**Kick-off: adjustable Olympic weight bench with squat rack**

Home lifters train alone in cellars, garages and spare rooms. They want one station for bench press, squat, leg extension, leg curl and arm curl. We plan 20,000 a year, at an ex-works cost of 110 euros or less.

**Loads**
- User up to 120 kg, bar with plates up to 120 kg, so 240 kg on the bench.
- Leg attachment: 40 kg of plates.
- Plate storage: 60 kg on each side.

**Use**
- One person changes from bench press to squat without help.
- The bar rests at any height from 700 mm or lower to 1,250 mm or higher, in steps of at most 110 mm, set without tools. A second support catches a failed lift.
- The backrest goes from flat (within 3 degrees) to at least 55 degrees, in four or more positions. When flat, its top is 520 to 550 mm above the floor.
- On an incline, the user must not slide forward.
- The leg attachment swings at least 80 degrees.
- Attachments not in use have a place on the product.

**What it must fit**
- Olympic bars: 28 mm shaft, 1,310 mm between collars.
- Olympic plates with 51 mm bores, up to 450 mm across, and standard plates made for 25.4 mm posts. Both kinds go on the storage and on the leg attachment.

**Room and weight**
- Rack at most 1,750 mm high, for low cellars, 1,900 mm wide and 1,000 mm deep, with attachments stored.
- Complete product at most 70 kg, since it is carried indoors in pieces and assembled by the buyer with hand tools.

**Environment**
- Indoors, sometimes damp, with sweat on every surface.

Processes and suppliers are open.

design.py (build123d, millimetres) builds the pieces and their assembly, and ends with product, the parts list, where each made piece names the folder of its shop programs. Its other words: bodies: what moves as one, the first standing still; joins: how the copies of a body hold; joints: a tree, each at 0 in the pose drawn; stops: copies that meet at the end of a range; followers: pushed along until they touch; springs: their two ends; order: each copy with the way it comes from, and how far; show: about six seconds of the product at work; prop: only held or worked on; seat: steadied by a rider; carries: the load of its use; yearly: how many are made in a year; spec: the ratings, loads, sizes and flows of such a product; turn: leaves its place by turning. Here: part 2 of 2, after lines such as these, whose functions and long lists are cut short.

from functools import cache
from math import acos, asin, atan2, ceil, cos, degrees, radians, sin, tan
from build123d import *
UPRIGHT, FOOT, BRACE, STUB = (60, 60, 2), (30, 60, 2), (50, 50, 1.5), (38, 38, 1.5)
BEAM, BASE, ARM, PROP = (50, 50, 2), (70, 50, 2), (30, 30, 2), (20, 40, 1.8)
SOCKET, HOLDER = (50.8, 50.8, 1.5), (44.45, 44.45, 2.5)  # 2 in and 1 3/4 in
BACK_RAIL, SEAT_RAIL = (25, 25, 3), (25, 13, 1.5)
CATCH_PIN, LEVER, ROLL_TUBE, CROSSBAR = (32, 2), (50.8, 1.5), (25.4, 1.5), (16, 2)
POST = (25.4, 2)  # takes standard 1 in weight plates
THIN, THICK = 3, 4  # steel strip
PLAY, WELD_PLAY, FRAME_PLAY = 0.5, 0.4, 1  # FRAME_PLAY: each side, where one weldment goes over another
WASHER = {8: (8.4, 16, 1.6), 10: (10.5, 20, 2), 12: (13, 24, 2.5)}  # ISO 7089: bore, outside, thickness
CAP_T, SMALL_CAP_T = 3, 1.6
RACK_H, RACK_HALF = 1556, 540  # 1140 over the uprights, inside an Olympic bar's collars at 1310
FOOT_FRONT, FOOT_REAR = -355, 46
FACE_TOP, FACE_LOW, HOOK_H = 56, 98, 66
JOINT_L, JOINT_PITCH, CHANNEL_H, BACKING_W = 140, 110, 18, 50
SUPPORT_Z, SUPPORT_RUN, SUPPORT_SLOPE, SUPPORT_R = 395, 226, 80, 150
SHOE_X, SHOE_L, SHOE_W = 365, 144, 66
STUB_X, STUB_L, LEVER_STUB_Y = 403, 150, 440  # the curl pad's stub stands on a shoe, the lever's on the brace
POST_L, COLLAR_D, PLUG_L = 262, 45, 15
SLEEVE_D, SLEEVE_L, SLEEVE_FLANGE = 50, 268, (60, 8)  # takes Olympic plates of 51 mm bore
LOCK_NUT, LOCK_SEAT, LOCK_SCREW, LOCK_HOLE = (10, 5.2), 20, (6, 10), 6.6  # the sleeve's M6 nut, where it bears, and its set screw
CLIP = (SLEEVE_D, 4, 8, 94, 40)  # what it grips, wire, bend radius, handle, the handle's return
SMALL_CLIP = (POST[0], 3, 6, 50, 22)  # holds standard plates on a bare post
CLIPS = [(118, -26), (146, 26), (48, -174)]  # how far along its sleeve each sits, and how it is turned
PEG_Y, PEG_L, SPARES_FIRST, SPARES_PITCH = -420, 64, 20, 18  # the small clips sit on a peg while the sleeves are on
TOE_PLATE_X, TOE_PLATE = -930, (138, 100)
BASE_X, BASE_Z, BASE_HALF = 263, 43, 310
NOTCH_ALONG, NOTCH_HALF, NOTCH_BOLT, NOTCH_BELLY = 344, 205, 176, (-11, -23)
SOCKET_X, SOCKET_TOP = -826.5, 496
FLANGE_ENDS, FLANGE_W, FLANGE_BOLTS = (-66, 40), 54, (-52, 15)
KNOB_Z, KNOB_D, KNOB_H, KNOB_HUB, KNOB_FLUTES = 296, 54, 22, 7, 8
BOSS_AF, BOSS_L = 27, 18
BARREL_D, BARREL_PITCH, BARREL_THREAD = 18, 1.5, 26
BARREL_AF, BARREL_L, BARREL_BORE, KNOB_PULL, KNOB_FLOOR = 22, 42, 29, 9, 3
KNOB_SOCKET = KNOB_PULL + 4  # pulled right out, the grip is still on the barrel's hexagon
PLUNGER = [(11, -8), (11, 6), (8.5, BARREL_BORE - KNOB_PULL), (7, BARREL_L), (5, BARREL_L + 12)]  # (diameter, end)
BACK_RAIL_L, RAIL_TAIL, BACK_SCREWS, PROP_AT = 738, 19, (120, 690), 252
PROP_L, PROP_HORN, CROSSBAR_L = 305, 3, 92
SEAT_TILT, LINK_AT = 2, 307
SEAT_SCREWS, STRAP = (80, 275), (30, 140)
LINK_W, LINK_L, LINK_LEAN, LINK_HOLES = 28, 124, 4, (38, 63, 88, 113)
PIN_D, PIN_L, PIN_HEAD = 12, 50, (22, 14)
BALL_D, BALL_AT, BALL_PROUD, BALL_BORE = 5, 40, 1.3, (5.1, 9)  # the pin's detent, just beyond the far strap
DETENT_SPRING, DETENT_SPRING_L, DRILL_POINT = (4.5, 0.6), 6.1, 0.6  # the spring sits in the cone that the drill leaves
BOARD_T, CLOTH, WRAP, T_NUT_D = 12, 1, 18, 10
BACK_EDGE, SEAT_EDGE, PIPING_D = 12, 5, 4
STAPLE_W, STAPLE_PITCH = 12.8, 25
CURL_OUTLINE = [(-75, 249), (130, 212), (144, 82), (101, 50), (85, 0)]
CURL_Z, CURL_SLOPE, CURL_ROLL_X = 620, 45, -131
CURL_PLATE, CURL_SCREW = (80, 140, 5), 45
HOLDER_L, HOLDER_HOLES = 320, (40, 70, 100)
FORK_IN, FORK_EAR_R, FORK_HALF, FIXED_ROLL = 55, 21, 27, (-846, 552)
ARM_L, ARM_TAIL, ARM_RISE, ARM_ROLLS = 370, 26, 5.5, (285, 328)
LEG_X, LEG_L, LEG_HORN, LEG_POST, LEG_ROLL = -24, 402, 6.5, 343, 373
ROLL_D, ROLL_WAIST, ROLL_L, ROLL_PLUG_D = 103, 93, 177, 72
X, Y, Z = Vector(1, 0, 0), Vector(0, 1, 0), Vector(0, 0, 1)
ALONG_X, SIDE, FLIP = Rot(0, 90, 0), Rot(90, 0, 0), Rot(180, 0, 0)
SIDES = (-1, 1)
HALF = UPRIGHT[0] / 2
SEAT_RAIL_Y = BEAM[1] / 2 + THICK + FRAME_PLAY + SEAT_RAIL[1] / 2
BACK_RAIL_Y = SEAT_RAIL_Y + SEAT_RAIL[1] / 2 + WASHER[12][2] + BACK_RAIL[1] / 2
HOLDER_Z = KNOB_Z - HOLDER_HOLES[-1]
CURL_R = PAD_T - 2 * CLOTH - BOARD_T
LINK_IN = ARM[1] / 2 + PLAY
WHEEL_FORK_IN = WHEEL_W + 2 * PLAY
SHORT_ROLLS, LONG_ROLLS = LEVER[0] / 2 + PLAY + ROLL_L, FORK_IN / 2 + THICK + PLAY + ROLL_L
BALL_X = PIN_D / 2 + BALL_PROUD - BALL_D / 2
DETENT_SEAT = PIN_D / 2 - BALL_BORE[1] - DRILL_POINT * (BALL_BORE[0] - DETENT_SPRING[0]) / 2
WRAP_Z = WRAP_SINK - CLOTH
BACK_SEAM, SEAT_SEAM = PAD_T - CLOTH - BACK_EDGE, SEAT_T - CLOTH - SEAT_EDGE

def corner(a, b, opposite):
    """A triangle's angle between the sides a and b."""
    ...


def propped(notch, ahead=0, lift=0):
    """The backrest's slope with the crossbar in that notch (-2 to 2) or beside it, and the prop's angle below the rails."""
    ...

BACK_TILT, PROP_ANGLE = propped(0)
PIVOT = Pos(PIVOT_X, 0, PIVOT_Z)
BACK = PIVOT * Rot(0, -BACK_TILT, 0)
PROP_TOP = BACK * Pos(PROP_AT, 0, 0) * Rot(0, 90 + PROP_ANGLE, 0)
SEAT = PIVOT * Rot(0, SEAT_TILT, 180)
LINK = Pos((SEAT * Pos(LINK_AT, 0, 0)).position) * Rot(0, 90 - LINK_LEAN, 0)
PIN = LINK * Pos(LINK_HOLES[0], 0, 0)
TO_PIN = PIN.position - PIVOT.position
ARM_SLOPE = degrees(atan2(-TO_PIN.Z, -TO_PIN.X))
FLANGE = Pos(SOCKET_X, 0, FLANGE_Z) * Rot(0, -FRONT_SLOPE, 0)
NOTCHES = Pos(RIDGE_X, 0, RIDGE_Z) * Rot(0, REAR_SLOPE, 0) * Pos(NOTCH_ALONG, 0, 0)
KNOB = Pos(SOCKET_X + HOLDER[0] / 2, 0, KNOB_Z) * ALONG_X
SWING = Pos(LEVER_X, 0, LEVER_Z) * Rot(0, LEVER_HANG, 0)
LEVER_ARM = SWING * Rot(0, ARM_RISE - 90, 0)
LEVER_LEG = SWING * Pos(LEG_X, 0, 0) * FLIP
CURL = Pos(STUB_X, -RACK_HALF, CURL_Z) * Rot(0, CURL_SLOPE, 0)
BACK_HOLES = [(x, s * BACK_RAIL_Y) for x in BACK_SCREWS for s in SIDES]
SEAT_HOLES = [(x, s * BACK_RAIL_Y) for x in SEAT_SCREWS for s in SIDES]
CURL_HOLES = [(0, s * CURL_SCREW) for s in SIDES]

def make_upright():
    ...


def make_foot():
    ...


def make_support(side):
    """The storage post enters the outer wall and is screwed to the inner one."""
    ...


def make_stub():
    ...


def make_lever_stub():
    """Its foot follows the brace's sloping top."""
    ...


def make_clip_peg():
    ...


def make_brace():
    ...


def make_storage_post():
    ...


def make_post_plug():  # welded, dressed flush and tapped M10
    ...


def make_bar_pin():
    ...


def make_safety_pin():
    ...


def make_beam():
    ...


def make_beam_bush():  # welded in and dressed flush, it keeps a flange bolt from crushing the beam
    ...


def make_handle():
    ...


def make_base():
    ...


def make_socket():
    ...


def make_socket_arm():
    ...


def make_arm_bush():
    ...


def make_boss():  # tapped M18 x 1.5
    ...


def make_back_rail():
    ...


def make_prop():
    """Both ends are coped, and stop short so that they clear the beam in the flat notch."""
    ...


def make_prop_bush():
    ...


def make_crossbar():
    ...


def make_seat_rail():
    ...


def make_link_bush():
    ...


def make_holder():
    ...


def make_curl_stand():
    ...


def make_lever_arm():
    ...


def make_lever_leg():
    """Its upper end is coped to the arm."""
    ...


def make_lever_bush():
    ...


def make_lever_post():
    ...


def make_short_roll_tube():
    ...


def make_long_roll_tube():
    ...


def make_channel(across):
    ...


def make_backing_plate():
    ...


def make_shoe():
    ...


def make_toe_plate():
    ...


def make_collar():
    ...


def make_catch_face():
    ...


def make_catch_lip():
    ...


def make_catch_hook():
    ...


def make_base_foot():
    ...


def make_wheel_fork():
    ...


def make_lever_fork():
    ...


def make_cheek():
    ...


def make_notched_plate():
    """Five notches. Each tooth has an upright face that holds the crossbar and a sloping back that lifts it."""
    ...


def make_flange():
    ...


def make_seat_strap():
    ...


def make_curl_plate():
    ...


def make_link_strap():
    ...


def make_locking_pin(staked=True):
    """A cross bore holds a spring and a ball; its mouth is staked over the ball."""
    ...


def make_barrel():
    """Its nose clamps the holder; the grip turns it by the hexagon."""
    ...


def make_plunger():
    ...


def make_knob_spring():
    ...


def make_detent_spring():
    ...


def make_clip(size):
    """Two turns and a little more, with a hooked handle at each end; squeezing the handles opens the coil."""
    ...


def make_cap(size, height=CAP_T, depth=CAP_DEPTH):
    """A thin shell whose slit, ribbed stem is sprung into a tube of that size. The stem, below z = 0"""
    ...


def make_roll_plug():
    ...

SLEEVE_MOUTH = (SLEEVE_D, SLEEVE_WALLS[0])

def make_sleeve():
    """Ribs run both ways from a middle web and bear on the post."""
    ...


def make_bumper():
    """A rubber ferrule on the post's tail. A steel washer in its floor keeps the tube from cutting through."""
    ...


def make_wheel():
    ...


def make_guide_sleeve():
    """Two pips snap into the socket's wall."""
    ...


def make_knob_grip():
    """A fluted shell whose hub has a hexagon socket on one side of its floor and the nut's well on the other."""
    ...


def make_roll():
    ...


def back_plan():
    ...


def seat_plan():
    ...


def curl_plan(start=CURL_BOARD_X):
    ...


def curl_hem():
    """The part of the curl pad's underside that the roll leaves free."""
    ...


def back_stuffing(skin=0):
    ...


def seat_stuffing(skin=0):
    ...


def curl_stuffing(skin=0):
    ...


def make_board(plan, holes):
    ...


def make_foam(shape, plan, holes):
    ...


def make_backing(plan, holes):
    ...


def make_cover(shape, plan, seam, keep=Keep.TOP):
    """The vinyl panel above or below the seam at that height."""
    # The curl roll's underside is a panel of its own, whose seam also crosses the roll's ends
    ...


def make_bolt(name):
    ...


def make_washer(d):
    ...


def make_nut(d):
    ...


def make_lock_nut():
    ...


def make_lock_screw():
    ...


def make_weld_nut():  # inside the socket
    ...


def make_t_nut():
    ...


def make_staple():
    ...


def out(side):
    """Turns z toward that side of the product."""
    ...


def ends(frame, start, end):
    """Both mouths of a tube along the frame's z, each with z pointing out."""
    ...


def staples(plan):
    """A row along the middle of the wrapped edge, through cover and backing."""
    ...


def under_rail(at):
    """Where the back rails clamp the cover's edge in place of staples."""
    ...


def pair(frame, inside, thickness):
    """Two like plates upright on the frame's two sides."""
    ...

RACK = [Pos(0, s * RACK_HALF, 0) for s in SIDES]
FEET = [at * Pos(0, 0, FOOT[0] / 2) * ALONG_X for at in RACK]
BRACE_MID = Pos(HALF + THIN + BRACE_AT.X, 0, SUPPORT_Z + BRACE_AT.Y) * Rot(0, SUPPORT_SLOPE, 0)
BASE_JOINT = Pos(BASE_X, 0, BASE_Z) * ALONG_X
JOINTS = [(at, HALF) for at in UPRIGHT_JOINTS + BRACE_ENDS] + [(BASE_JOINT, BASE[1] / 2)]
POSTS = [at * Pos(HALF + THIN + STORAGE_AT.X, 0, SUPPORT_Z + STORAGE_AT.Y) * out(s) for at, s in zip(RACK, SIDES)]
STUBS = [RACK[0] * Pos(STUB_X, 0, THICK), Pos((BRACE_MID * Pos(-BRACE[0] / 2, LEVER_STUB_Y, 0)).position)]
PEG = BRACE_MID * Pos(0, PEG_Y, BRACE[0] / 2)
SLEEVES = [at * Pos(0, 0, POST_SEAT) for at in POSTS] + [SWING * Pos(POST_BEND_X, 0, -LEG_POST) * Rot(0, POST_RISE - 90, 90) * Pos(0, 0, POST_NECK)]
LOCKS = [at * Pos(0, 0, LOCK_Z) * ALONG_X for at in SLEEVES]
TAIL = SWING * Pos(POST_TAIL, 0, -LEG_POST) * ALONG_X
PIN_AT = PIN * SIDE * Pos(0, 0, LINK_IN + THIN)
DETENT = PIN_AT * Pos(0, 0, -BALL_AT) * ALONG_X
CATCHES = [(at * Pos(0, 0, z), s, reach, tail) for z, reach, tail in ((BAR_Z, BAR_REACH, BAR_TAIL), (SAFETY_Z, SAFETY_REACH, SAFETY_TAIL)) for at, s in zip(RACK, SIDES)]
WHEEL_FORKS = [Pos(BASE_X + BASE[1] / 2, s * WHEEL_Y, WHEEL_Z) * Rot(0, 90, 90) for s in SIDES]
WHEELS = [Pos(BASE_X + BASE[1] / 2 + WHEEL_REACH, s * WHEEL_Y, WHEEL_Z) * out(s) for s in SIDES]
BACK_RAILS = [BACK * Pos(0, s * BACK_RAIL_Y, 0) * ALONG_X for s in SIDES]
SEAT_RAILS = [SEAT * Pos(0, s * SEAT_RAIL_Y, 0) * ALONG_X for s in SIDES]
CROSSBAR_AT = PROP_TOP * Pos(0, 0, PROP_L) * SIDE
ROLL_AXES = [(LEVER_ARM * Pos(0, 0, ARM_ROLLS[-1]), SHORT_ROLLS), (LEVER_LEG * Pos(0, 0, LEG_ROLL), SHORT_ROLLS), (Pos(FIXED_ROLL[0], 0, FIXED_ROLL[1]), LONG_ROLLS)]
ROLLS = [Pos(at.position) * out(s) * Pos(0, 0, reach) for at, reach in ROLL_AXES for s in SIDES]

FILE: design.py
PADS = {"Backrest": (BACK * Pos(0, 0, BACK_RAIL[0] / 2), BACK_HOLES), "Seat": (SEAT * Pos(0, 0, SEAT_RAIL[0] / 2 + THICK), SEAT_HOLES), "Curl": (CURL * Pos(0, 0, CURL_PLATE[2]), CURL_HOLES)}
STAPLES = [(pad, at) for pad, plan in zip(PADS, (back_plan(), seat_plan(), curl_hem())) for at in staples(plan) if pad != "Backrest" or not under_rail(at.position)]

PIPING_AT = (-X * (CURL_R + CLOTH + PIPING_D / 2)).rotate(Axis.Y, -degrees(asin((CLOTH + BOARD_T - WRAP_Z) / (CURL_R + CLOTH))))
RAILS_OUT, SEAT_OUT = BACK_RAIL_Y + BACK_RAIL[1] / 2, SEAT_RAIL_Y + SEAT_RAIL[1] / 2
PLATES_OUT, FORK_OUT, WHEEL_OUT = BEAM[1] / 2 + THICK, FORK_IN / 2 + THICK, WHEEL_FORK_IN / 2 + THIN

PLACES = {
    "Foot": FEET,
    "Upright": RACK,
    "Foot cap": [mouth for at in FEET for mouth in ends(at, FOOT_FRONT, FOOT_REAR)],
    "Upright cap": [at * Pos(0, 0, RACK_H - CAP_T) for at in RACK],
    "Left support": [RACK[0] * Pos(HALF + THIN, 0, SUPPORT_Z) * SIDE],
    "Right support": [RACK[1] * Pos(HALF + THIN, 0, SUPPORT_Z) * SIDE],
    "Channel": [at * Pos(0, 0, -half - THIN) for at, half in JOINTS[:4]],
    "Base channel": [BASE_JOINT * Pos(0, 0, -BASE[1] / 2 - THIN)],
    "Backing plate": [at * Pos(0, 0, half) for at, half in JOINTS],
    "Shoe": [at * Pos(SHOE_X, 0, 0) for at in RACK],
    "Stub": STUBS[:1],
    "Lever stub": STUBS[1:],
    "Clip peg": [PEG],
    "Stub cap": [at * Pos(0, 0, STUB_L) for at in STUBS],
    "Brace": [BRACE_MID * SIDE],
    "Storage post": POSTS,
    "Post plug": [at * Pos(0, 0, UPRIGHT[2] - HALF) for at in POSTS],
    "Collar": [at * Pos(0, 0, -THIN) for at in SLEEVES],
    "Post cap": [at * Pos(0, 0, POST_L) for at in SLEEVES] + [PEG * Pos(0, 0, PEG_L)],
    "Sleeve": SLEEVES,
    "Sleeve cap": [at * Pos(0, 0, SLEEVE_L) for at in SLEEVES],
    "Sleeve nut": [at * Pos(0, 0, LOCK_SEAT - LOCK_NUT[1]) for at in LOCKS],
    "Sleeve screw": [at * Pos(0, 0, POST[0] / 2 + LOCK_SCREW[1]) for at in LOCKS],
    "Small clip": [PEG * Pos(0, 0, SPARES_FIRST + k * SPARES_PITCH) for k in range(len(SLEEVES))],
    "Clip": [at * Pos(0, 0, z) * Rot(0, 0, turn) for at, (z, turn) in zip(SLEEVES, CLIPS)],
    "Bar pin": [at * ALONG_X for at, *_ in CATCHES[:2]],
    "Safety pin": [at * ALONG_X for at, *_ in CATCHES[2:]],
    "Catch face": [at * Pos(-HALF - THICK, 0, 0) * ALONG_X for at, *_ in CATCHES],
    "Catch lip": [at * Pos(-reach - THICK, 0, 0) * ALONG_X for at, _, reach, _ in CATCHES],
    "Catch hook": [at * Pos(0, s * (HALF + PLAY + THICK), HOOK_H / 2 - FACE_LOW) * out(-s) for at, s, *_ in CATCHES],
    "Catch cap": [at * Pos(tail, 0, 0) * ALONG_X for at, *_, tail in CATCHES],
    "Curl stand": [RACK[0] * Pos(STUB_X, 0, THICK)],
    "Curl plate": [CURL],
    "Beam": [SIDE],
    "Toe plate": [Pos(TOE_PLATE_X, 0, 0)],
    "Handle": [SIDE],
    "Cheek": pair(PIVOT, BEAM[1] / 2, THICK),
    "Notched plate": pair(NOTCHES, BEAM[1] / 2, THICK),
    "Base": [Pos(BASE_X, 0, BASE_Z) * Rot(-90, 0, -90)],
    "Base foot": [Pos(BASE_X, s * BASE_HALF, 0) * Rot(0, 0, 90 * s) for s in SIDES],
    "Wheel fork": WHEEL_FORKS,
    "Wheel": WHEELS,
    "Socket": [Pos(SOCKET_X, 0, 0)],
    "Beam bush": [FLANGE * Pos(x, 0, -THICK - BEAM[0] / 2) for x in FLANGE_BOLTS],
    "Flange": [FLANGE * Pos(0, 0, -THICK)],
    "Weld nut": [FLANGE * Pos(FLANGE_BOLTS[1], 0, 0)],
    "Socket arm": [PIVOT * Rot(0, 90 - ARM_SLOPE, 0)],
    "Arm cap": [PIVOT * Rot(0, 90 - ARM_SLOPE, 0) * Pos(0, 0, RAIL_TAIL)],
    "Arm bush": [PIVOT * SIDE],
    "Boss": [Pos(SOCKET_X + SOCKET[0] / 2, 0, KNOB_Z) * ALONG_X],
    "Guide sleeve": [Pos(SOCKET_X, 0, SOCKET_TOP)],
    "Barrel": [KNOB],
    "Plunger": [KNOB],
    "Knob spring": [KNOB * Pos(0, 0, PLUNGER[1][1])],
    "Knob grip": [KNOB * Pos(0, 0, BARREL_L - KNOB_SOCKET + KNOB_HUB)],
    "Knob nut": [KNOB * Pos(0, 0, BARREL_L + KNOB_FLOOR)],
    "Back rail": BACK_RAILS,
    "Back rail cap": [mouth for at in BACK_RAILS for mouth in ends(at, -RAIL_TAIL, BACK_RAIL_L)],
    "Prop": [PROP_TOP],
    "Prop bush": [PROP_TOP * SIDE],
    "Crossbar": [CROSSBAR_AT],
    "Crossbar cap": ends(CROSSBAR_AT, -CROSSBAR_L / 2, CROSSBAR_L / 2),
    "Seat rail": SEAT_RAILS,
    "Seat rail cap": [mouth for at in SEAT_RAILS for mouth in ends(at, -RAIL_TAIL, LINK_AT + RAIL_TAIL)],
    "Seat strap": [SEAT * Pos(x, 0, SEAT_RAIL[0] / 2) for x in SEAT_SCREWS],
    "Link strap": pair(LINK, LINK_IN, THIN),
    "Link bush": [LINK * SIDE],
    "Locking pin": [PIN_AT],
    "Detent spring": [DETENT * Pos(0, 0, DETENT_SEAT)],
    "Detent ball": [DETENT * Pos(0, 0, BALL_X)],
    "Thrust washer": [PIVOT * out(s) * Pos(0, 0, SEAT_OUT) for s in SIDES],
    "Holder": [Pos(SOCKET_X, 0, HOLDER_Z)],
    "Lever fork": [Pos(SOCKET_X, 0, HOLDER_Z + HOLDER_L) * Rot(0, 0, -90)],
    "Lever arm": [LEVER_ARM],
    "Lever leg": [LEVER_LEG],
    "Lever bush": [SWING * SIDE],
    "Lever post": [SWING * Pos(0, 0, -LEG_POST) * SIDE],
    "Bumper": [TAIL],
    "Washer M12": [TAIL],
    "Lever cap": ends(LEVER_ARM, -ARM_TAIL, ARM_L) + [LEVER_LEG * Pos(0, 0, LEG_L)],
    "Short roll tube": [Pos(at.position) * SIDE for at, _ in ROLL_AXES[:2]],
    "Long roll tube": [ROLL_AXES[2][0] * SIDE],
    "Roll": ROLLS,
    "Roll plug": ROLLS,
    "Curl roll cover": [PADS["Curl"][0]],
    "Piping": [PADS["Curl"][0] * Pos(Vector(CURL_ROLL_X, 0, CLOTH + BOARD_T) + PIPING_AT) * SIDE],
    **{f"{pad} border": [PADS[pad][0]] for pad in ("Backrest", "Seat")},
    "T-nut": [at * Pos(x, y, CLOTH + BOARD_T) for at, holes in PADS.values() for x, y in holes],
    "Staple": [PADS[pad][0] * at for pad, at in STAPLES],
    **{f"{pad} {layer}": [at] for pad, (at, _) in PADS.items() for layer in ("board", "foam", "cover", "backing")},
}


def under(pad, depth):
    at, holes = PADS[pad]
    return [at * Pos(x, y, -depth) * FLIP for x, y in holes]

def carriage(joints):
    return [at * Pos(0, s * JOINT_PITCH / 2, half + THIN) for at, half in joints for s in SIDES]


# Bolts, class 8.8: kind, thread, length, and for each copy the face under its head and the grip to its nut (0: into a tapped piece).
# The locknuts of the axle, pivot, prop, link and lever bolts are run up only until the side play is right.
# The M12 hinges turn on the plain shanks of part-threaded DIN 931 bolts: the thread begins under the nut's washer.
BOLTS = {
    "Rack bolt": ("carriage", 10, 80, [(at, 2 * (HALF + THIN)) for at in carriage(JOINTS[:4])]),
    "Base bolt": ("carriage", 10, 70, [(at, BASE[1] + 2 * THIN) for at in carriage(JOINTS[4:])]),
    "Post screw": ("ISO7380", 10, 25, [(at * Pos(0, 0, -HALF) * FLIP, 0) for at in POSTS]),
    "Axle bolt": ("ISO7380", 8, 45, [(at * Pos(0, 0, WHEEL_OUT), 2 * WHEEL_OUT) for at in WHEELS]),
    "Plate bolt": ("ISO7380", 10, 80, [(NOTCHES * Pos(k * NOTCH_BOLT, -PLATES_OUT, 0) * SIDE, 2 * PLATES_OUT) for k in (-1, 0, 1)]),
    "Flange bolt": ("ISO7380", 10, 70, [(FLANGE * Pos(x, 0, -BEAM[0] - THICK) * FLIP, grip) for x, grip in zip(FLANGE_BOLTS, (BEAM[0] + THICK, 0))]),
    "Pivot bolt": ("DIN931", 12, 180, [(PIVOT * SIDE * Pos(0, 0, RAILS_OUT), 2 * RAILS_OUT)]),
    "Prop bolt": ("ISO4762", 10, 160, [(PROP_TOP * SIDE * Pos(0, 0, RAILS_OUT), 2 * RAILS_OUT)]),
    "Link bolt": ("DIN931", 12, 120, [(LINK * SIDE * Pos(0, 0, SEAT_OUT), 2 * SEAT_OUT)]),
    "Lever bolt": ("DIN931", 12, 95, [(SWING * SIDE * Pos(0, 0, FORK_OUT), 2 * FORK_OUT)]),
    "Backrest screw": ("ISO7380", 8, 40, [(at, 0) for at in under("Backrest", BACK_RAIL[0])]),
    "Pad screw": ("ISO7380", 8, 20, [(at, 0) for at in under("Seat", THICK) + under("Curl", CURL_PLATE[2])]),
}
STACKS = {}  # each bolt with its washers and nut, in the order of fitting
for bolt, (kind, d, length, seats) in BOLTS.items():
    for k, (at, grip) in enumerate(seats, 1):
        washer, nut, t = f"Washer M{d}", f"Locknut M{d}", WASHER[d][2]
        stack = [(bolt, at)] if kind == "carriage" else [(washer, at), (bolt, at * Pos(0, 0, t))]
        if grip:
            stack += [(washer, at * FLIP * Pos(0, 0, grip)), (nut, at * FLIP * Pos(0, 0, grip + t))]
        for name, place in stack:
            PLACES.setdefault(name, []).append(place)
            STACKS.setdefault((bolt, k), []).append((name, len(PLACES[name])))


def copies(name, piece):
    return [at * piece for at in PLACES[name]]


if __name__ == "__main__":
    assembly = Compound(children=[
        *copies("Foot", make_foot()),  # Foot
        *copies("Upright", make_upright()),  # Upright
        *copies("Foot cap", make_cap(FOOT)),  # Foot cap

        *copies("Upright cap", make_cap(UPRIGHT)),  # Upright cap
        *copies("Left support", make_support(-1)),  # Left support
        *copies("Right support", make_support(1)),  # Right support
        *copies("Channel", make_channel(UPRIGHT[0])),  # Channel
        *copies("Base channel", make_channel(BASE[0])),  # Base channel
        *copies("Backing plate", make_backing_plate()),  # Backing plate
        *copies("Shoe", make_shoe()),  # Shoe
        *copies("Stub", make_stub()),  # Stub
        *copies("Lever stub", make_lever_stub()),  # Lever stub
        *copies("Clip peg", make_clip_peg()),  # Clip peg
        *copies("Stub cap", make_cap(STUB)),  # Stub cap
        *copies("Brace", make_brace()),  # Brace
        *copies("Storage post", make_storage_post()),  # Storage post
        *copies("Post plug", make_post_plug()),  # Post plug
        *copies("Collar", make_collar()),  # Collar
        *copies("Post cap", make_cap(POST)),  # Post cap
        *copies("Sleeve", make_sleeve()),  # Sleeve
        *copies("Sleeve cap", make_cap(SLEEVE_MOUTH)),  # Sleeve cap
        *copies("Sleeve nut", make_lock_nut()),  # Sleeve nut
        *copies("Sleeve screw", make_lock_screw()),  # Sleeve screw
        *copies("Clip", make_clip(CLIP)),  # Clip
        *copies("Small clip", make_clip(SMALL_CLIP)),  # Small clip
        *copies("Bar pin", make_bar_pin()),  # Bar pin
        *copies("Safety pin", make_safety_pin()),  # Safety pin
        *copies("Catch face", make_catch_face()),  # Catch face
        *copies("Catch lip", make_catch_lip()),  # Catch lip
        *copies("Catch hook", make_catch_hook()),  # Catch hook
        *copies("Catch cap", make_cap(CATCH_PIN)),  # Catch cap
        *copies("Curl stand", make_curl_stand()),  # Curl stand
        *copies("Curl plate", make_curl_plate()),  # Curl plate
        *copies("Beam", make_beam()),  # Beam
        *copies("Toe plate", make_toe_plate()),  # Toe plate
        *copies("Handle", make_handle()),  # Handle
        *copies("Cheek", make_cheek()),  # Cheek
        *copies("Notched plate", make_notched_plate()),  # Notched plate
        *copies("Base", make_base()),  # Base
        *copies("Base foot", make_base_foot()),  # Base foot
        *copies("Wheel fork", make_wheel_fork()),  # Wheel fork
        *copies("Wheel", make_wheel()),  # Wheel
        *copies("Socket", make_socket()),  # Socket
        *copies("Beam bush", make_beam_bush()),  # Beam bush
        *copies("Flange", make_flange()),  # Flange
        *copies("Weld nut", make_weld_nut()),  # Weld nut
        *copies("Socket arm", make_socket_arm()),  # Socket arm
        *copies("Arm cap", make_cap(ARM)),  # Arm cap
        *copies("Arm bush", make_arm_bush()),  # Arm bush
        *copies("Boss", make_boss()),  # Boss
        *copies("Guide sleeve", make_guide_sleeve()),  # Guide sleeve
        *copies("Barrel", make_barrel()),  # Barrel
        *copies("Plunger", make_plunger()),  # Plunger
        *copies("Knob spring", make_knob_spring()),  # Knob spring
        *copies("Knob grip", make_knob_grip()),  # Knob grip
        *copies("Knob nut", make_nut(5)),  # Knob nut
        *copies("Back rail", make_back_rail()),  # Back rail
        *copies("Back rail cap", make_cap(BACK_RAIL, SMALL_CAP_T)),  # Back rail cap
        *copies("Prop", make_prop()),  # Prop
        *copies("Prop bush", make_prop_bush()),  # Prop bush
        *copies("Crossbar", make_crossbar()),  # Crossbar
        *copies("Crossbar cap", make_cap(CROSSBAR, SMALL_CAP_T)),  # Crossbar cap
        *copies("Seat rail", make_seat_rail()),  # Seat rail
        *copies("Seat rail cap", make_cap(SEAT_RAIL, SMALL_CAP_T)),  # Seat rail cap
        *copies("Seat strap", make_seat_strap()),  # Seat strap
        *copies("Link strap", make_link_strap()),  # Link strap
        *copies("Link bush", make_link_bush()),  # Link bush
        *copies("Locking pin", make_locking_pin()),  # Locking pin
        *copies("Detent spring", make_detent_spring()),  # Detent spring
        *copies("Detent ball", Sphere(BALL_D / 2)),  # Detent ball
        *copies("Holder", make_holder()),  # Holder
        *copies("Lever fork", make_lever_fork()),  # Lever fork
        *copies("Lever arm", make_lever_arm()),  # Lever arm
        *copies("Lever leg", make_lever_leg()),  # Lever leg
        *copies("Lever bush", make_lever_bush()),  # Lever bush
        *copies("Lever post", make_lever_post()),  # Lever post
        *copies("Bumper", make_bumper()),  # Bumper
        *copies("Lever cap", make_cap(LEVER)),  # Lever cap
        *copies("Short roll tube", make_short_roll_tube()),  # Short roll tube
        *copies("Long roll tube", make_long_roll_tube()),  # Long roll tube
        *copies("Roll", make_roll()),  # Roll
        *copies("Roll plug", make_roll_plug()),  # Roll plug
        *copies("Backrest board", make_board(back_plan(), BACK_HOLES)),  # Backrest board
        *copies("Backrest foam", make_foam(back_stuffing(), back_plan(), BACK_HOLES)),  # Backrest foam
        *copies("Backrest cover", make_cover(back_stuffing, back_plan(), BACK_SEAM)),  # Backrest cover
        *copies("Backrest border", make_cover(back_stuffing, back_plan(), BACK_SEAM, Keep.BOTTOM)),  # Backrest border
        *copies("Backrest backing", make_backing(back_plan(), BACK_HOLES)),  # Backrest backing
        *copies("Seat board", make_board(seat_plan(), SEAT_HOLES)),  # Seat board
        *copies("Seat foam", make_foam(seat_stuffing(), seat_plan(), SEAT_HOLES)),  # Seat foam
        *copies("Seat cover", make_cover(seat_stuffing, seat_plan(), SEAT_SEAM)),  # Seat cover
        *copies("Seat border", make_cover(seat_stuffing, seat_plan(), SEAT_SEAM, Keep.BOTTOM)),  # Seat border
        *copies("Seat backing", make_backing(seat_plan(), SEAT_HOLES)),  # Seat backing
        *copies("Curl board", make_board(curl_plan(), CURL_HOLES)),  # Curl board
        *copies("Curl foam", make_foam(curl_stuffing(), curl_plan(), CURL_HOLES)),  # Curl foam
        *copies("Curl cover", make_cover(curl_stuffing, curl_hem(), WRAP_Z)),  # Curl cover
        *copies("Curl backing", make_backing(curl_plan(), CURL_HOLES)),  # Curl backing
        *copies("Curl roll cover", make_cover(curl_stuffing, curl_hem(), WRAP_Z, Keep.BOTTOM)),  # Curl roll cover
        *copies("Piping", Cylinder(PIPING_D / 2, 2 * CURL_OUTLINE[0][1])),  # Piping
        *copies("T-nut", make_t_nut()),  # T-nut
        *copies("Staple", make_staple()),  # Staple
        *copies("Rack bolt", make_bolt("Rack bolt")),  # Rack bolt
        *copies("Base bolt", make_bolt("Base bolt")),  # Base bolt
        *copies("Post screw", make_bolt("Post screw")),  # Post screw
        *copies("Axle bolt", make_bolt("Axle bolt")),  # Axle bolt
        *copies("Plate bolt", make_bolt("Plate bolt")),  # Plate bolt
        *copies("Flange bolt", make_bolt("Flange bolt")),  # Flange bolt
        *copies("Pivot bolt", make_bolt("Pivot bolt")),  # Pivot bolt
        *copies("Prop bolt", make_bolt("Prop bolt")),  # Prop bolt
        *copies("Link bolt", make_bolt("Link bolt")),  # Link bolt
        *copies("Lever bolt", make_bolt("Lever bolt")),  # Lever bolt
        *copies("Backrest screw", make_bolt("Backrest screw")),  # Backrest screw
        *copies("Pad screw", make_bolt("Pad screw")),  # Pad screw
        *copies("Washer M8", make_washer(8)),  # Washer M8
        *copies("Washer M10", make_washer(10)),  # Washer M10
        *copies("Washer M12", make_washer(12)),  # Washer M12
        *copies("Thrust washer", make_washer(12)),  # Thrust washer
        *copies("Locknut M8", make_nut(8)),  # Locknut M8
        *copies("Locknut M10", make_nut(10)),  # Locknut M10
        *copies("Locknut M12", make_nut(12)),  # Locknut M12
    ])


# Assembly steps. A copy comes along its own z unless a way in its own axes is given.
def put(name, *numbers, way=Z, travel=60):
    numbers = numbers or range(1, len(PLACES[name]) + 1)
    return [{"put": [f"{name}-{k}"], "from": [round(v, 6) for v in (Rot(*PLACES[name][k - 1].orientation) * Pos(way)).position], "travel": travel} for k in numbers]


def fasten(bolt, *numbers):
    numbers = numbers or range(1, len(PLACES[bolt]) + 1)
    return [step for k in numbers for name, n in STACKS[bolt, k] for step in put(name, n, travel=BOLTS[bolt][2] + 5 if name == bolt else 30)]


def unit(name, steps, way=Z, travel=100, **words):
    """Pieces that are put together aside and go on as one."""
    return [{"group": name, "steps": steps}, {"put": [f"@{name}"], "from": list(way), "travel": travel, **words}]


def named(steps):
    return [copy for step in steps for copy in (named(step["steps"]) if "group" in step else step["put"]) if copy[0] != "@"]


def every(name, times=1):
    return [f"{name}-{k}" for k in range(1, len(PLACES[name]) + 1) for _ in range(times)]


def join(kind, name, hosts):
    """Each copy of a piece to its host, or all to the same one."""
    return [[copy, hosts if isinstance(hosts, str) else hosts[k], kind] for k, copy in enumerate(every(name))]


def upholster(pad, panels, *t_nuts, way=Z):
    """The cover is sewn first, then pulled over the pad and stapled."""
    row = put("Staple", *[k for k, (owner, _) in enumerate(STAPLES, 1) if owner == pad], travel=20)
    layers = put(f"{pad} board") + put("T-nut", *t_nuts) + put(f"{pad} backing", way=-Z) + put(f"{pad} foam", way=way)
    return layers + unit(f"{pad} vinyl", put(f"{pad} cover") + panels, Plane(PADS[pad][0]).z_dir) + [row[0] | {"put": named(row)}]


def load_post(k):
    sleeve = put("Sleeve", k) + put("Sleeve nut", k, way=-X, travel=SLEEVE_L) + put("Sleeve cap", k)
    return unit(f"sleeve {k}", sleeve, Plane(SLEEVES[k - 1]).z_dir, POST_L + 10) + put("Sleeve screw", k, travel=20) + put("Clip", k, travel=SLEEVE_L)


def fit_rolls(*numbers):
    return put("Roll", *numbers, travel=ROLL_L + 10) + put("Roll plug", *numbers)


SUPPORTS, CATCH_PINS = ["Left support", "Right support"], every("Bar pin") + every("Safety pin")
rack = []
for k, side in enumerate(SIDES, 1):
    upright = put("Foot", k) + put("Upright", k) + put("Foot cap", 2 * k - 1, 2 * k) + put("Upright cap", k)
    support = unit(f"support {k}", put("Shoe", k) + put(SUPPORTS[k - 1], way=Y) + put("Channel", k) + (put("Stub") + put("Stub cap", 1) if k == 1 else []), X)
    rack += unit(f"side {k}", upright + support + put("Backing plate", k) + fasten("Rack bolt", 2 * k - 1, 2 * k), Y * side)
    if k == 1:
        rack += unit("brace", put("Brace") + put("Channel", 3, 4) + put("Lever stub") + put("Stub cap", 2) + put("Clip peg") + put("Post cap", 4), Y)
rack += put("Backing plate", 3, 4) + fasten("Rack bolt", 5, 6, 7, 8)
for k, side in enumerate(SIDES, 1):
    rack += unit(f"post {k}", put("Storage post", k) + put("Post plug", k, way=-Z) + put("Collar", k, travel=POST_L + 10) + put("Post cap", k), Y * side) + fasten("Post screw", k) + load_post(k)
catches = {}
for k, (at, side, reach, tail) in enumerate(CATCHES, 1):
    pin, n = CATCH_PINS[k - 1].split("-")
    steps = put(pin, int(n)) + put("Catch face", k, travel=150) + put("Catch lip", k, way=-Z) + put("Catch hook", k, way=-Z) + put("Catch cap", k)
    catches[f"catch {k}"] = unit(f"catch {k}", steps, -X, tail + HALF + 20, turn={"at": list(at.position), "axis": [side, 0, 0], "angle": 90})
curl = unit("curl pad", put("Curl stand") + put("Curl plate") + unit("curl cushion", upholster("Curl", put("Curl roll cover", way=-Z) + put("Piping", way=-X), 9, 10, way=-X), Plane(CURL).z_dir) + fasten("Pad screw", 5, 6), travel=STUB_L + 20)

frame = unit("beam", put("Toe plate") + put("Beam", way=Y) + put("Beam bush") + put("Handle", way=Y) + put("Cheek", way=Y) + put("Base channel"), -X)
frame += unit("base", put("Base") + put("Base foot", way=X) + put("Wheel fork") + put("Wheel", way=X) + fasten("Axle bolt"), X, 30) + put("Backing plate", 5) + fasten("Base bolt")
frame += put("Notched plate", way=Y) + fasten("Plate bolt")
frame += unit("socket", put("Flange") + put("Weld nut") + put("Socket") + put("Boss") + put("Socket arm") + put("Arm bush") + put("Arm cap") + put("Guide sleeve")) + fasten("Flange bolt")
link = unit("link", put("Link bush") + put("Link strap", 1) + put("Link strap", 2, way=-Z), travel=180)
seat = unit("seat", put("Seat rail") + put("Seat strap") + put("Seat rail cap") + unit("seat cushion", upholster("Seat", put("Seat border", way=-Z), 5, 6, 7, 8)) + fasten("Pad screw", 1, 2, 3, 4)) + fasten("Link bolt")
prop = unit("prop", put("Prop") + put("Prop bush", way=-Y) + put("Crossbar", way=Y) + put("Crossbar cap"), Plane(PROP_TOP).z_dir)
back = unit("backrest", upholster("Backrest", put("Backrest border", way=-Z), 1, 2, 3, 4) + put("Back rail", way=X) + put("Back rail cap") + fasten("Backrest screw") + prop + fasten("Prop bolt"), -Plane(PROP_TOP).z_dir)
pin = unit("pin", put("Locking pin") + put("Detent spring", travel=15) + put("Detent ball", travel=15), -Y, 60)
holder = unit("holder", put("Holder") + put("Lever fork"), travel=HOLDER_L)
plunger = put("Plunger", way=-Z) + put("Knob grip") + put("Knob nut")
knob = unit("knob", put("Barrel") + put("Knob spring", way=-Z) + plunger, X, 40)
lever = unit("lever", put("Lever arm") + put("Lever leg") + put("Lever bush") + put("Lever post", way=-X, travel=130) + put("Collar", 3, travel=POST_L + 10) + put("Lever cap") + put("Post cap", 3) + unit("bumper", put("Bumper") + put("Washer M12", 1, way=-Z), Plane(TAIL).z_dir, 30), -X)
lever_fittings = put("Short roll tube", travel=SHORT_ROLLS + 40) + fit_rolls(1, 2, 3, 4) + load_post(3)
holder_fittings = fasten("Lever bolt") + put("Long roll tube", travel=LONG_ROLLS + 40) + fit_rolls(5, 6)

MADE = {
    ("mild steel S235", "#c4c7cb paint"): "Foot, Upright, Left support, Right support, Channel, Base channel, Backing plate, Shoe, Stub, Lever stub, Clip peg, Brace, Storage post, Post plug, Collar, "
    "Catch face, Catch lip, Catch hook, Beam, Beam bush, Toe plate, Handle, Cheek, Notched plate, Base, Base foot, Wheel fork, Flange, "
    "Socket arm, Arm bush, Boss, Crossbar, Seat rail, Seat strap, Link strap, Link bush, Lever fork, Lever arm, Lever leg, Lever bush, "
    "Lever post, Short roll tube, Long roll tube",
    ("structural steel S355", "#c4c7cb paint"): "Bar pin, Safety pin, Back rail, Prop, Prop bush, Socket, Holder, Curl stand, Curl plate",
    ("PP", "#303236 plastic"): "Foot cap, Upright cap, Stub cap, Arm cap, Post cap, Catch cap, Back rail cap, Crossbar cap, Seat rail cap, Lever cap, Roll plug, Sleeve, Sleeve cap, Wheel, Guide sleeve, Knob grip",
    ("free-cutting steel 11SMnPb30", "zinc steel"): "Barrel",
    ("cold-heading steel C10C", "zinc steel"): "Locking pin, Plunger",
    ("spring steel", "zinc steel"): "Clip, Small clip, Knob spring, Detent spring",
    ("rubber NR", "black rubber"): "Bumper",
    ("foam", "#4a4d52 foam"): "Roll, Backrest foam, Seat foam, Curl foam",
    ("plywood", "plywood"): "Backrest board, Seat board, Curl board",
    ("fabric", "#4a4d52 leather"): "Backrest cover, Backrest border, Seat cover, Seat border, Curl cover, Curl roll cover",  # vinyl on a knitted back, with a leather grain
    ("fabric", "#303236 fabric"): "Backrest backing, Seat backing, Curl backing",
}
pieces = {name: {"folder": name.lower().replace(" ", "_"), "material": material, "finish": finish} for (material, finish), names in MADE.items() for name in names.split(", ")}


def thread(d, pitch, start, end, male=False):
    return {"threads": [{"male": male, "d": d, "pitch": pitch, "from": [0, 0, start], "to": [0, 0, end]}]}


for name, (kind, d, length, _) in BOLTS.items():
    pieces[name] = {"bought": f"{kind} M{d}x{length}"}
    if kind == "carriage":
        pieces[name] = {"bought": f"carriage bolt DIN 603 M{d}x{length}", "material": "steel", "finish": "zinc steel", **thread(d, 1.5, -length, 26 - length, True)}
    if kind == "DIN931":
        threaded = 2 * d + (6 if length <= 125 else 12)
        pieces[name] = {"bought": f"hexagon bolt DIN 931 M{d}x{length} 8.8", "material": "steel", "finish": "zinc steel", **thread(d, 1.75, -length, threaded - length, True)}
pieces |= {f"Washer M{d}": {"bought": f"ISO7089 M{d}"} for d in WASHER} | {f"Locknut M{d}": {"bought": f"ISO7040 M{d}"} for d in WASHER}
pieces["Knob nut"] = {"bought": "ISO7040 M5"}
pieces["Sleeve nut"] = {"bought": f"ISO4032 M{LOCK_SCREW[0]}"}
pieces["Sleeve screw"] = {"bought": f"ISO4026 M{LOCK_SCREW[0]}x{LOCK_SCREW[1]}"}
pieces["Thrust washer"] = {"bought": "NYLON M12"}
pieces["Detent ball"] = {"bought": f"BALL {BALL_D}"}

pieces["Piping"] = {"bought": f"vinyl piping {PIPING_D} mm", "material": "fabric", "finish": "#4a4d52 leather"}
pieces["Locking pin"]["set"] = True
pieces["Weld nut"] = {"bought": "weld nut DIN 929 M10", "material": "mild steel S235", "finish": "steel", **thread(10, 1.5, 0, 8)}
pieces["T-nut"] = {"bought": "pronged T-nut M8x11", "material": "steel", "finish": "zinc steel", **thread(8, 1.25, -11, 1.5)}
pieces["Staple"] = {"bought": f"upholstery staple {STAPLE_W} x 8", "material": "steel", "finish": "zinc steel"}
pieces["Boss"] |= thread(BARREL_D, BARREL_PITCH, 0, BOSS_L)
pieces["Barrel"] |= thread(BARREL_D, BARREL_PITCH, 0, BARREL_THREAD - 3, True)
for name in ["Clip", "Small clip", "Backrest border", "Seat border", "Curl cover", "Curl roll cover", "Roll plug", *[name for name in pieces if name.endswith(" cap")]]:
    pieces[name]["flexible"] = True

supports = [f"{name}-1" for name in SUPPORTS]
posts = every("Storage post") + every("Lever post")
roll_tubes = every("Short roll tube", 2) + every("Long roll tube", 2)
WELDS = {  # MIG
    "Upright": every("Foot"), "Channel": supports + every("Brace", 2), "Shoe": supports, "Stub": "Shoe-1", "Lever stub": "Brace-1", "Clip peg": "Brace-1", "Post plug": posts, "Collar": posts,
    "Catch face": CATCH_PINS, "Catch lip": CATCH_PINS, "Catch hook": every("Catch face"), "Curl plate": "Curl stand-1",
    "Toe plate": "Beam-1", "Beam bush": "Beam-1", "Handle": "Beam-1", "Cheek": "Beam-1", "Base channel": "Beam-1", "Base foot": "Base-1", "Wheel fork": "Base-1",
    "Flange": "Socket-1", "Weld nut": "Flange-1", "Boss": "Socket-1", "Socket arm": "Socket-1", "Arm bush": "Socket arm-1",
    "Prop bush": "Prop-1", "Crossbar": "Prop-1", "Seat strap": "Seat rail-1", "Link strap": "Link bush-1",
    "Lever fork": "Holder-1", "Lever leg": "Lever arm-1", "Lever bush": "Lever arm-1", "Lever post": "Lever leg-1",
}
PRESSED = {
    "Foot cap": every("Foot", 2), "Upright cap": every("Upright"), "Stub cap": every("Stub") + every("Lever stub"), "Arm cap": "Socket arm-1", "Post cap": posts + every("Clip peg"), "Catch cap": CATCH_PINS,
    "Back rail cap": every("Back rail", 2), "Seat rail cap": every("Seat rail", 2), "Crossbar cap": "Crossbar-1", "Lever cap": every("Lever arm", 2) + every("Lever leg"),
    "Sleeve cap": every("Sleeve"), "Bumper": "Lever post-1", "Roll plug": roll_tubes,
    "Roll": roll_tubes,  # the foam is stretched over its tube, and the plug's flange keeps it on
    "T-nut": [f"{pad} board-1" for pad, (_, holes) in PADS.items() for _ in holes],  # hammered in, and held by its prongs
}
joins = [j for name, hosts in WELDS.items() for j in join("weld", name, hosts)] + join("weld", "Seat strap", "Seat rail-2") + join("weld", "Handle", "Toe plate-1")
joins += [j for name, hosts in PRESSED.items() for j in join("press", name, hosts)]
joins += [j for pad in PADS for j in join("glue", f"{pad} foam", f"{pad} board-1")]
SEWN = {"Backrest border": "Backrest cover-1", "Seat border": "Seat cover-1", "Curl roll cover": "Curl cover-1", "Piping": "Curl cover-1"}
joins += [j for name, host in SEWN.items() for j in join("sew", name, host)] + join("snap", "Guide sleeve", "Socket-1")


def joint(name, kind, on, at, axis, span=None, **words):
    return {"name": name, "type": kind, "on": on, "moves": name, "at": list(at.position), "axis": list(axis), **({"range": span} if span else {}), **words}


def notch(*place):
    slope, prop_angle = propped(*place)
    return {"backrest": slope - BACK_TILT, "prop": PROP_ANGLE - prop_angle}


def link_hole(k):
    new, drawn = ([corner(LINK_AT, TO_PIN.length, d), corner(LINK_AT, d, TO_PIN.length)] for d in (LINK_HOLES[k], LINK_HOLES[0]))
    return {"seat": new[0] - drawn[0], "link": new[1] - drawn[1]}


def point(frame, z):
    return list((frame * Pos(0, 0, z)).position)


product = {
    "name": "Adjustable Olympic weight bench with squat rack",
    "yearly": 20000,
    "pieces": pieces,

    "bodies": {
        "frame": ["Beam-1"],
        "backrest": [c for c in named(back) if c not in named(prop)], "prop": named(prop),
        "seat": named(seat), "link": named(link), "pin": ["Locking pin-1", "Detent spring-1"], "ball": ["Detent ball-1"],
        "barrel": ["Barrel-1", "Knob spring-1"], "plunger": named(plunger),
        "holder": named(holder + holder_fittings), "lever": [c for c in named(lever + lever_fittings) if c not in every("Clip")],  # the roll tubes can turn in their holes
        "curl pad": named(curl), "wheel 1": ["Wheel-1"], "wheel 2": ["Wheel-2"],
        **{name: named(steps) for name, steps in catches.items()},
        **{f"clip {k}": [clip] for k, clip in enumerate(every("Clip"), 1)},
        **{f"small clip {k}": [clip] for k, clip in enumerate(every("Small clip"), 1)},
    },
    "joins": joins,
    "joints": [
        joint("backrest", "hinge", "frame", PIVOT, -Y, [-54, 50], after={"prop": 100}, holds_by=["Crossbar-1", "Notched plate-1"]),
        joint("prop", "hinge", "backrest", PROP_TOP, -Y, [-50, 106], after={"backrest": 45}, holds_by=["Crossbar-1", "Notched plate-1"]),
        joint("seat", "hinge", "frame", PIVOT, Y, [-2.5, 50], after={"pin": PIN_L}, holds_by=["Locking pin-1", "Link strap-1"]),
        joint("link", "hinge", "seat", LINK, Y, [-76, 40], after={"pin": PIN_L}, holds_by=["Locking pin-1", "Link strap-1"]),
        joint("pin", "slide", "frame", PIN, -Y, [0, PIN_L], comes_out=True, holds_by=["Detent ball-1", "Link strap-2"]),
        joint("ball", "slide", "pin", DETENT, -Plane(DETENT).z_dir, [0, BALL_PROUD]),
        joint("barrel", "screw", "frame", KNOB, X, [0, 16 * 360], pitch=BARREL_PITCH, comes_out=True),
        joint("plunger", "slide", "barrel", KNOB, X, [0, KNOB_PULL]),
        joint("holder", "slide", "frame", KNOB, Z, [0, SOCKET_TOP - HOLDER_Z - 10], after={"barrel": 360, "plunger": KNOB_PULL}, comes_out=True, holds_by=["Plunger-1", "Holder-1"]),
        joint("lever", "hinge", "holder", SWING, Y, [0, 176], holds_by="hand"),
        joint("curl pad", "slide", "frame", CURL, Z, [0, STUB_L - 10], lifts_off=True),  # parked; in use it takes the holder's place in the socket
        *[joint(f"clip {k}", "slide", on, at, Plane(at).z_dir, [0, SLEEVE_L], comes_out=True, holds_by=[f"Clip-{k}", f"Sleeve-{k}"])
          for k, (at, on) in enumerate(zip(SLEEVES, ("frame", "frame", "lever")), 1)],
        *[joint(f"small clip {k}", "slide", "frame", at, Plane(at).z_dir, [0, PEG_L], after={f"small clip {n}": PEG_L for n in range(len(SLEEVES), k, -1)}, comes_out=True, holds_by=[f"Small clip-{k}", "Clip peg-1"])
          for k, at in enumerate(PLACES["Small clip"], 1)],
        *[joint(f"wheel {k}", "hinge", "frame", at, Y) for k, at in enumerate(WHEELS, 1)],
        *[joint(name, "turn-slide", "frame", at, -X, {"turn": sorted([0, -90 * side]), "slide": [0, tail + HALF + 20]}, after={f"{name}.turn": -90 * side}, comes_out=True, holds_by="hand")
          for name, (at, side, _, tail) in zip(catches, CATCHES)],
    ],
    "stops": [{"joint": "lever", "at": 0, "between": ["Bumper-1", "Socket-1"]}],
    "followers": [{"joint": "ball", "between": ["Detent ball-1", "Link strap-1", "Link strap-2", "Socket arm-1"], "toward": -1}],
    "springs": [{"copy": "Knob spring-1", "from": ["plunger", point(KNOB, PLUNGER[1][1])], "to": ["barrel", point(KNOB, BARREL_BORE)]},
                {"copy": "Detent spring-1", "from": ["pin", point(PLACES["Detent spring"][0], 0)], "to": ["ball", point(PLACES["Detent spring"][0], DETENT_SPRING_L)]}],
    "order": rack + [step for steps in catches.values() for step in steps] + curl + frame + link + back + seat + put("Thrust washer", way=Y) + fasten("Pivot bolt") + pin
    + holder + knob + lever + holder_fittings + lever_fittings + put("Small clip", travel=PEG_L + 10),
    "show": [{"move": move, "seconds": seconds} for move, seconds in (
        ({"lever": 90}, 1.3), ({"lever": 0}, 1.1),
        (notch(-1, -12, 34), 0.9), (notch(-1, 18, 26), 0.3), (notch(-1, 12, 4), 0.3), (notch(-1), 0.2),
        ({"pin": PIN_L}, 0.5), (link_hole(2), 0.9), ({"pin": 0}, 0.5),
    )],
    "carries": [{"on": ["Seat cover-1", "Backrest cover-1"], "newtons": 2670}, *[{"on": every(name), "newtons": 1335} for name in ("Bar pin", "Safety pin")]],
    "spec": {
        "size": [None, None, RACK_H],
        "loads": [{"on": f"Sleeve-{k}", "newtons": newtons, "way": [0, 0, -1], "at": point(at, SLEEVE_L / 2)} for k, (at, newtons) in enumerate(zip(SLEEVES, (667, 667, 445)), 1)],
    },
}
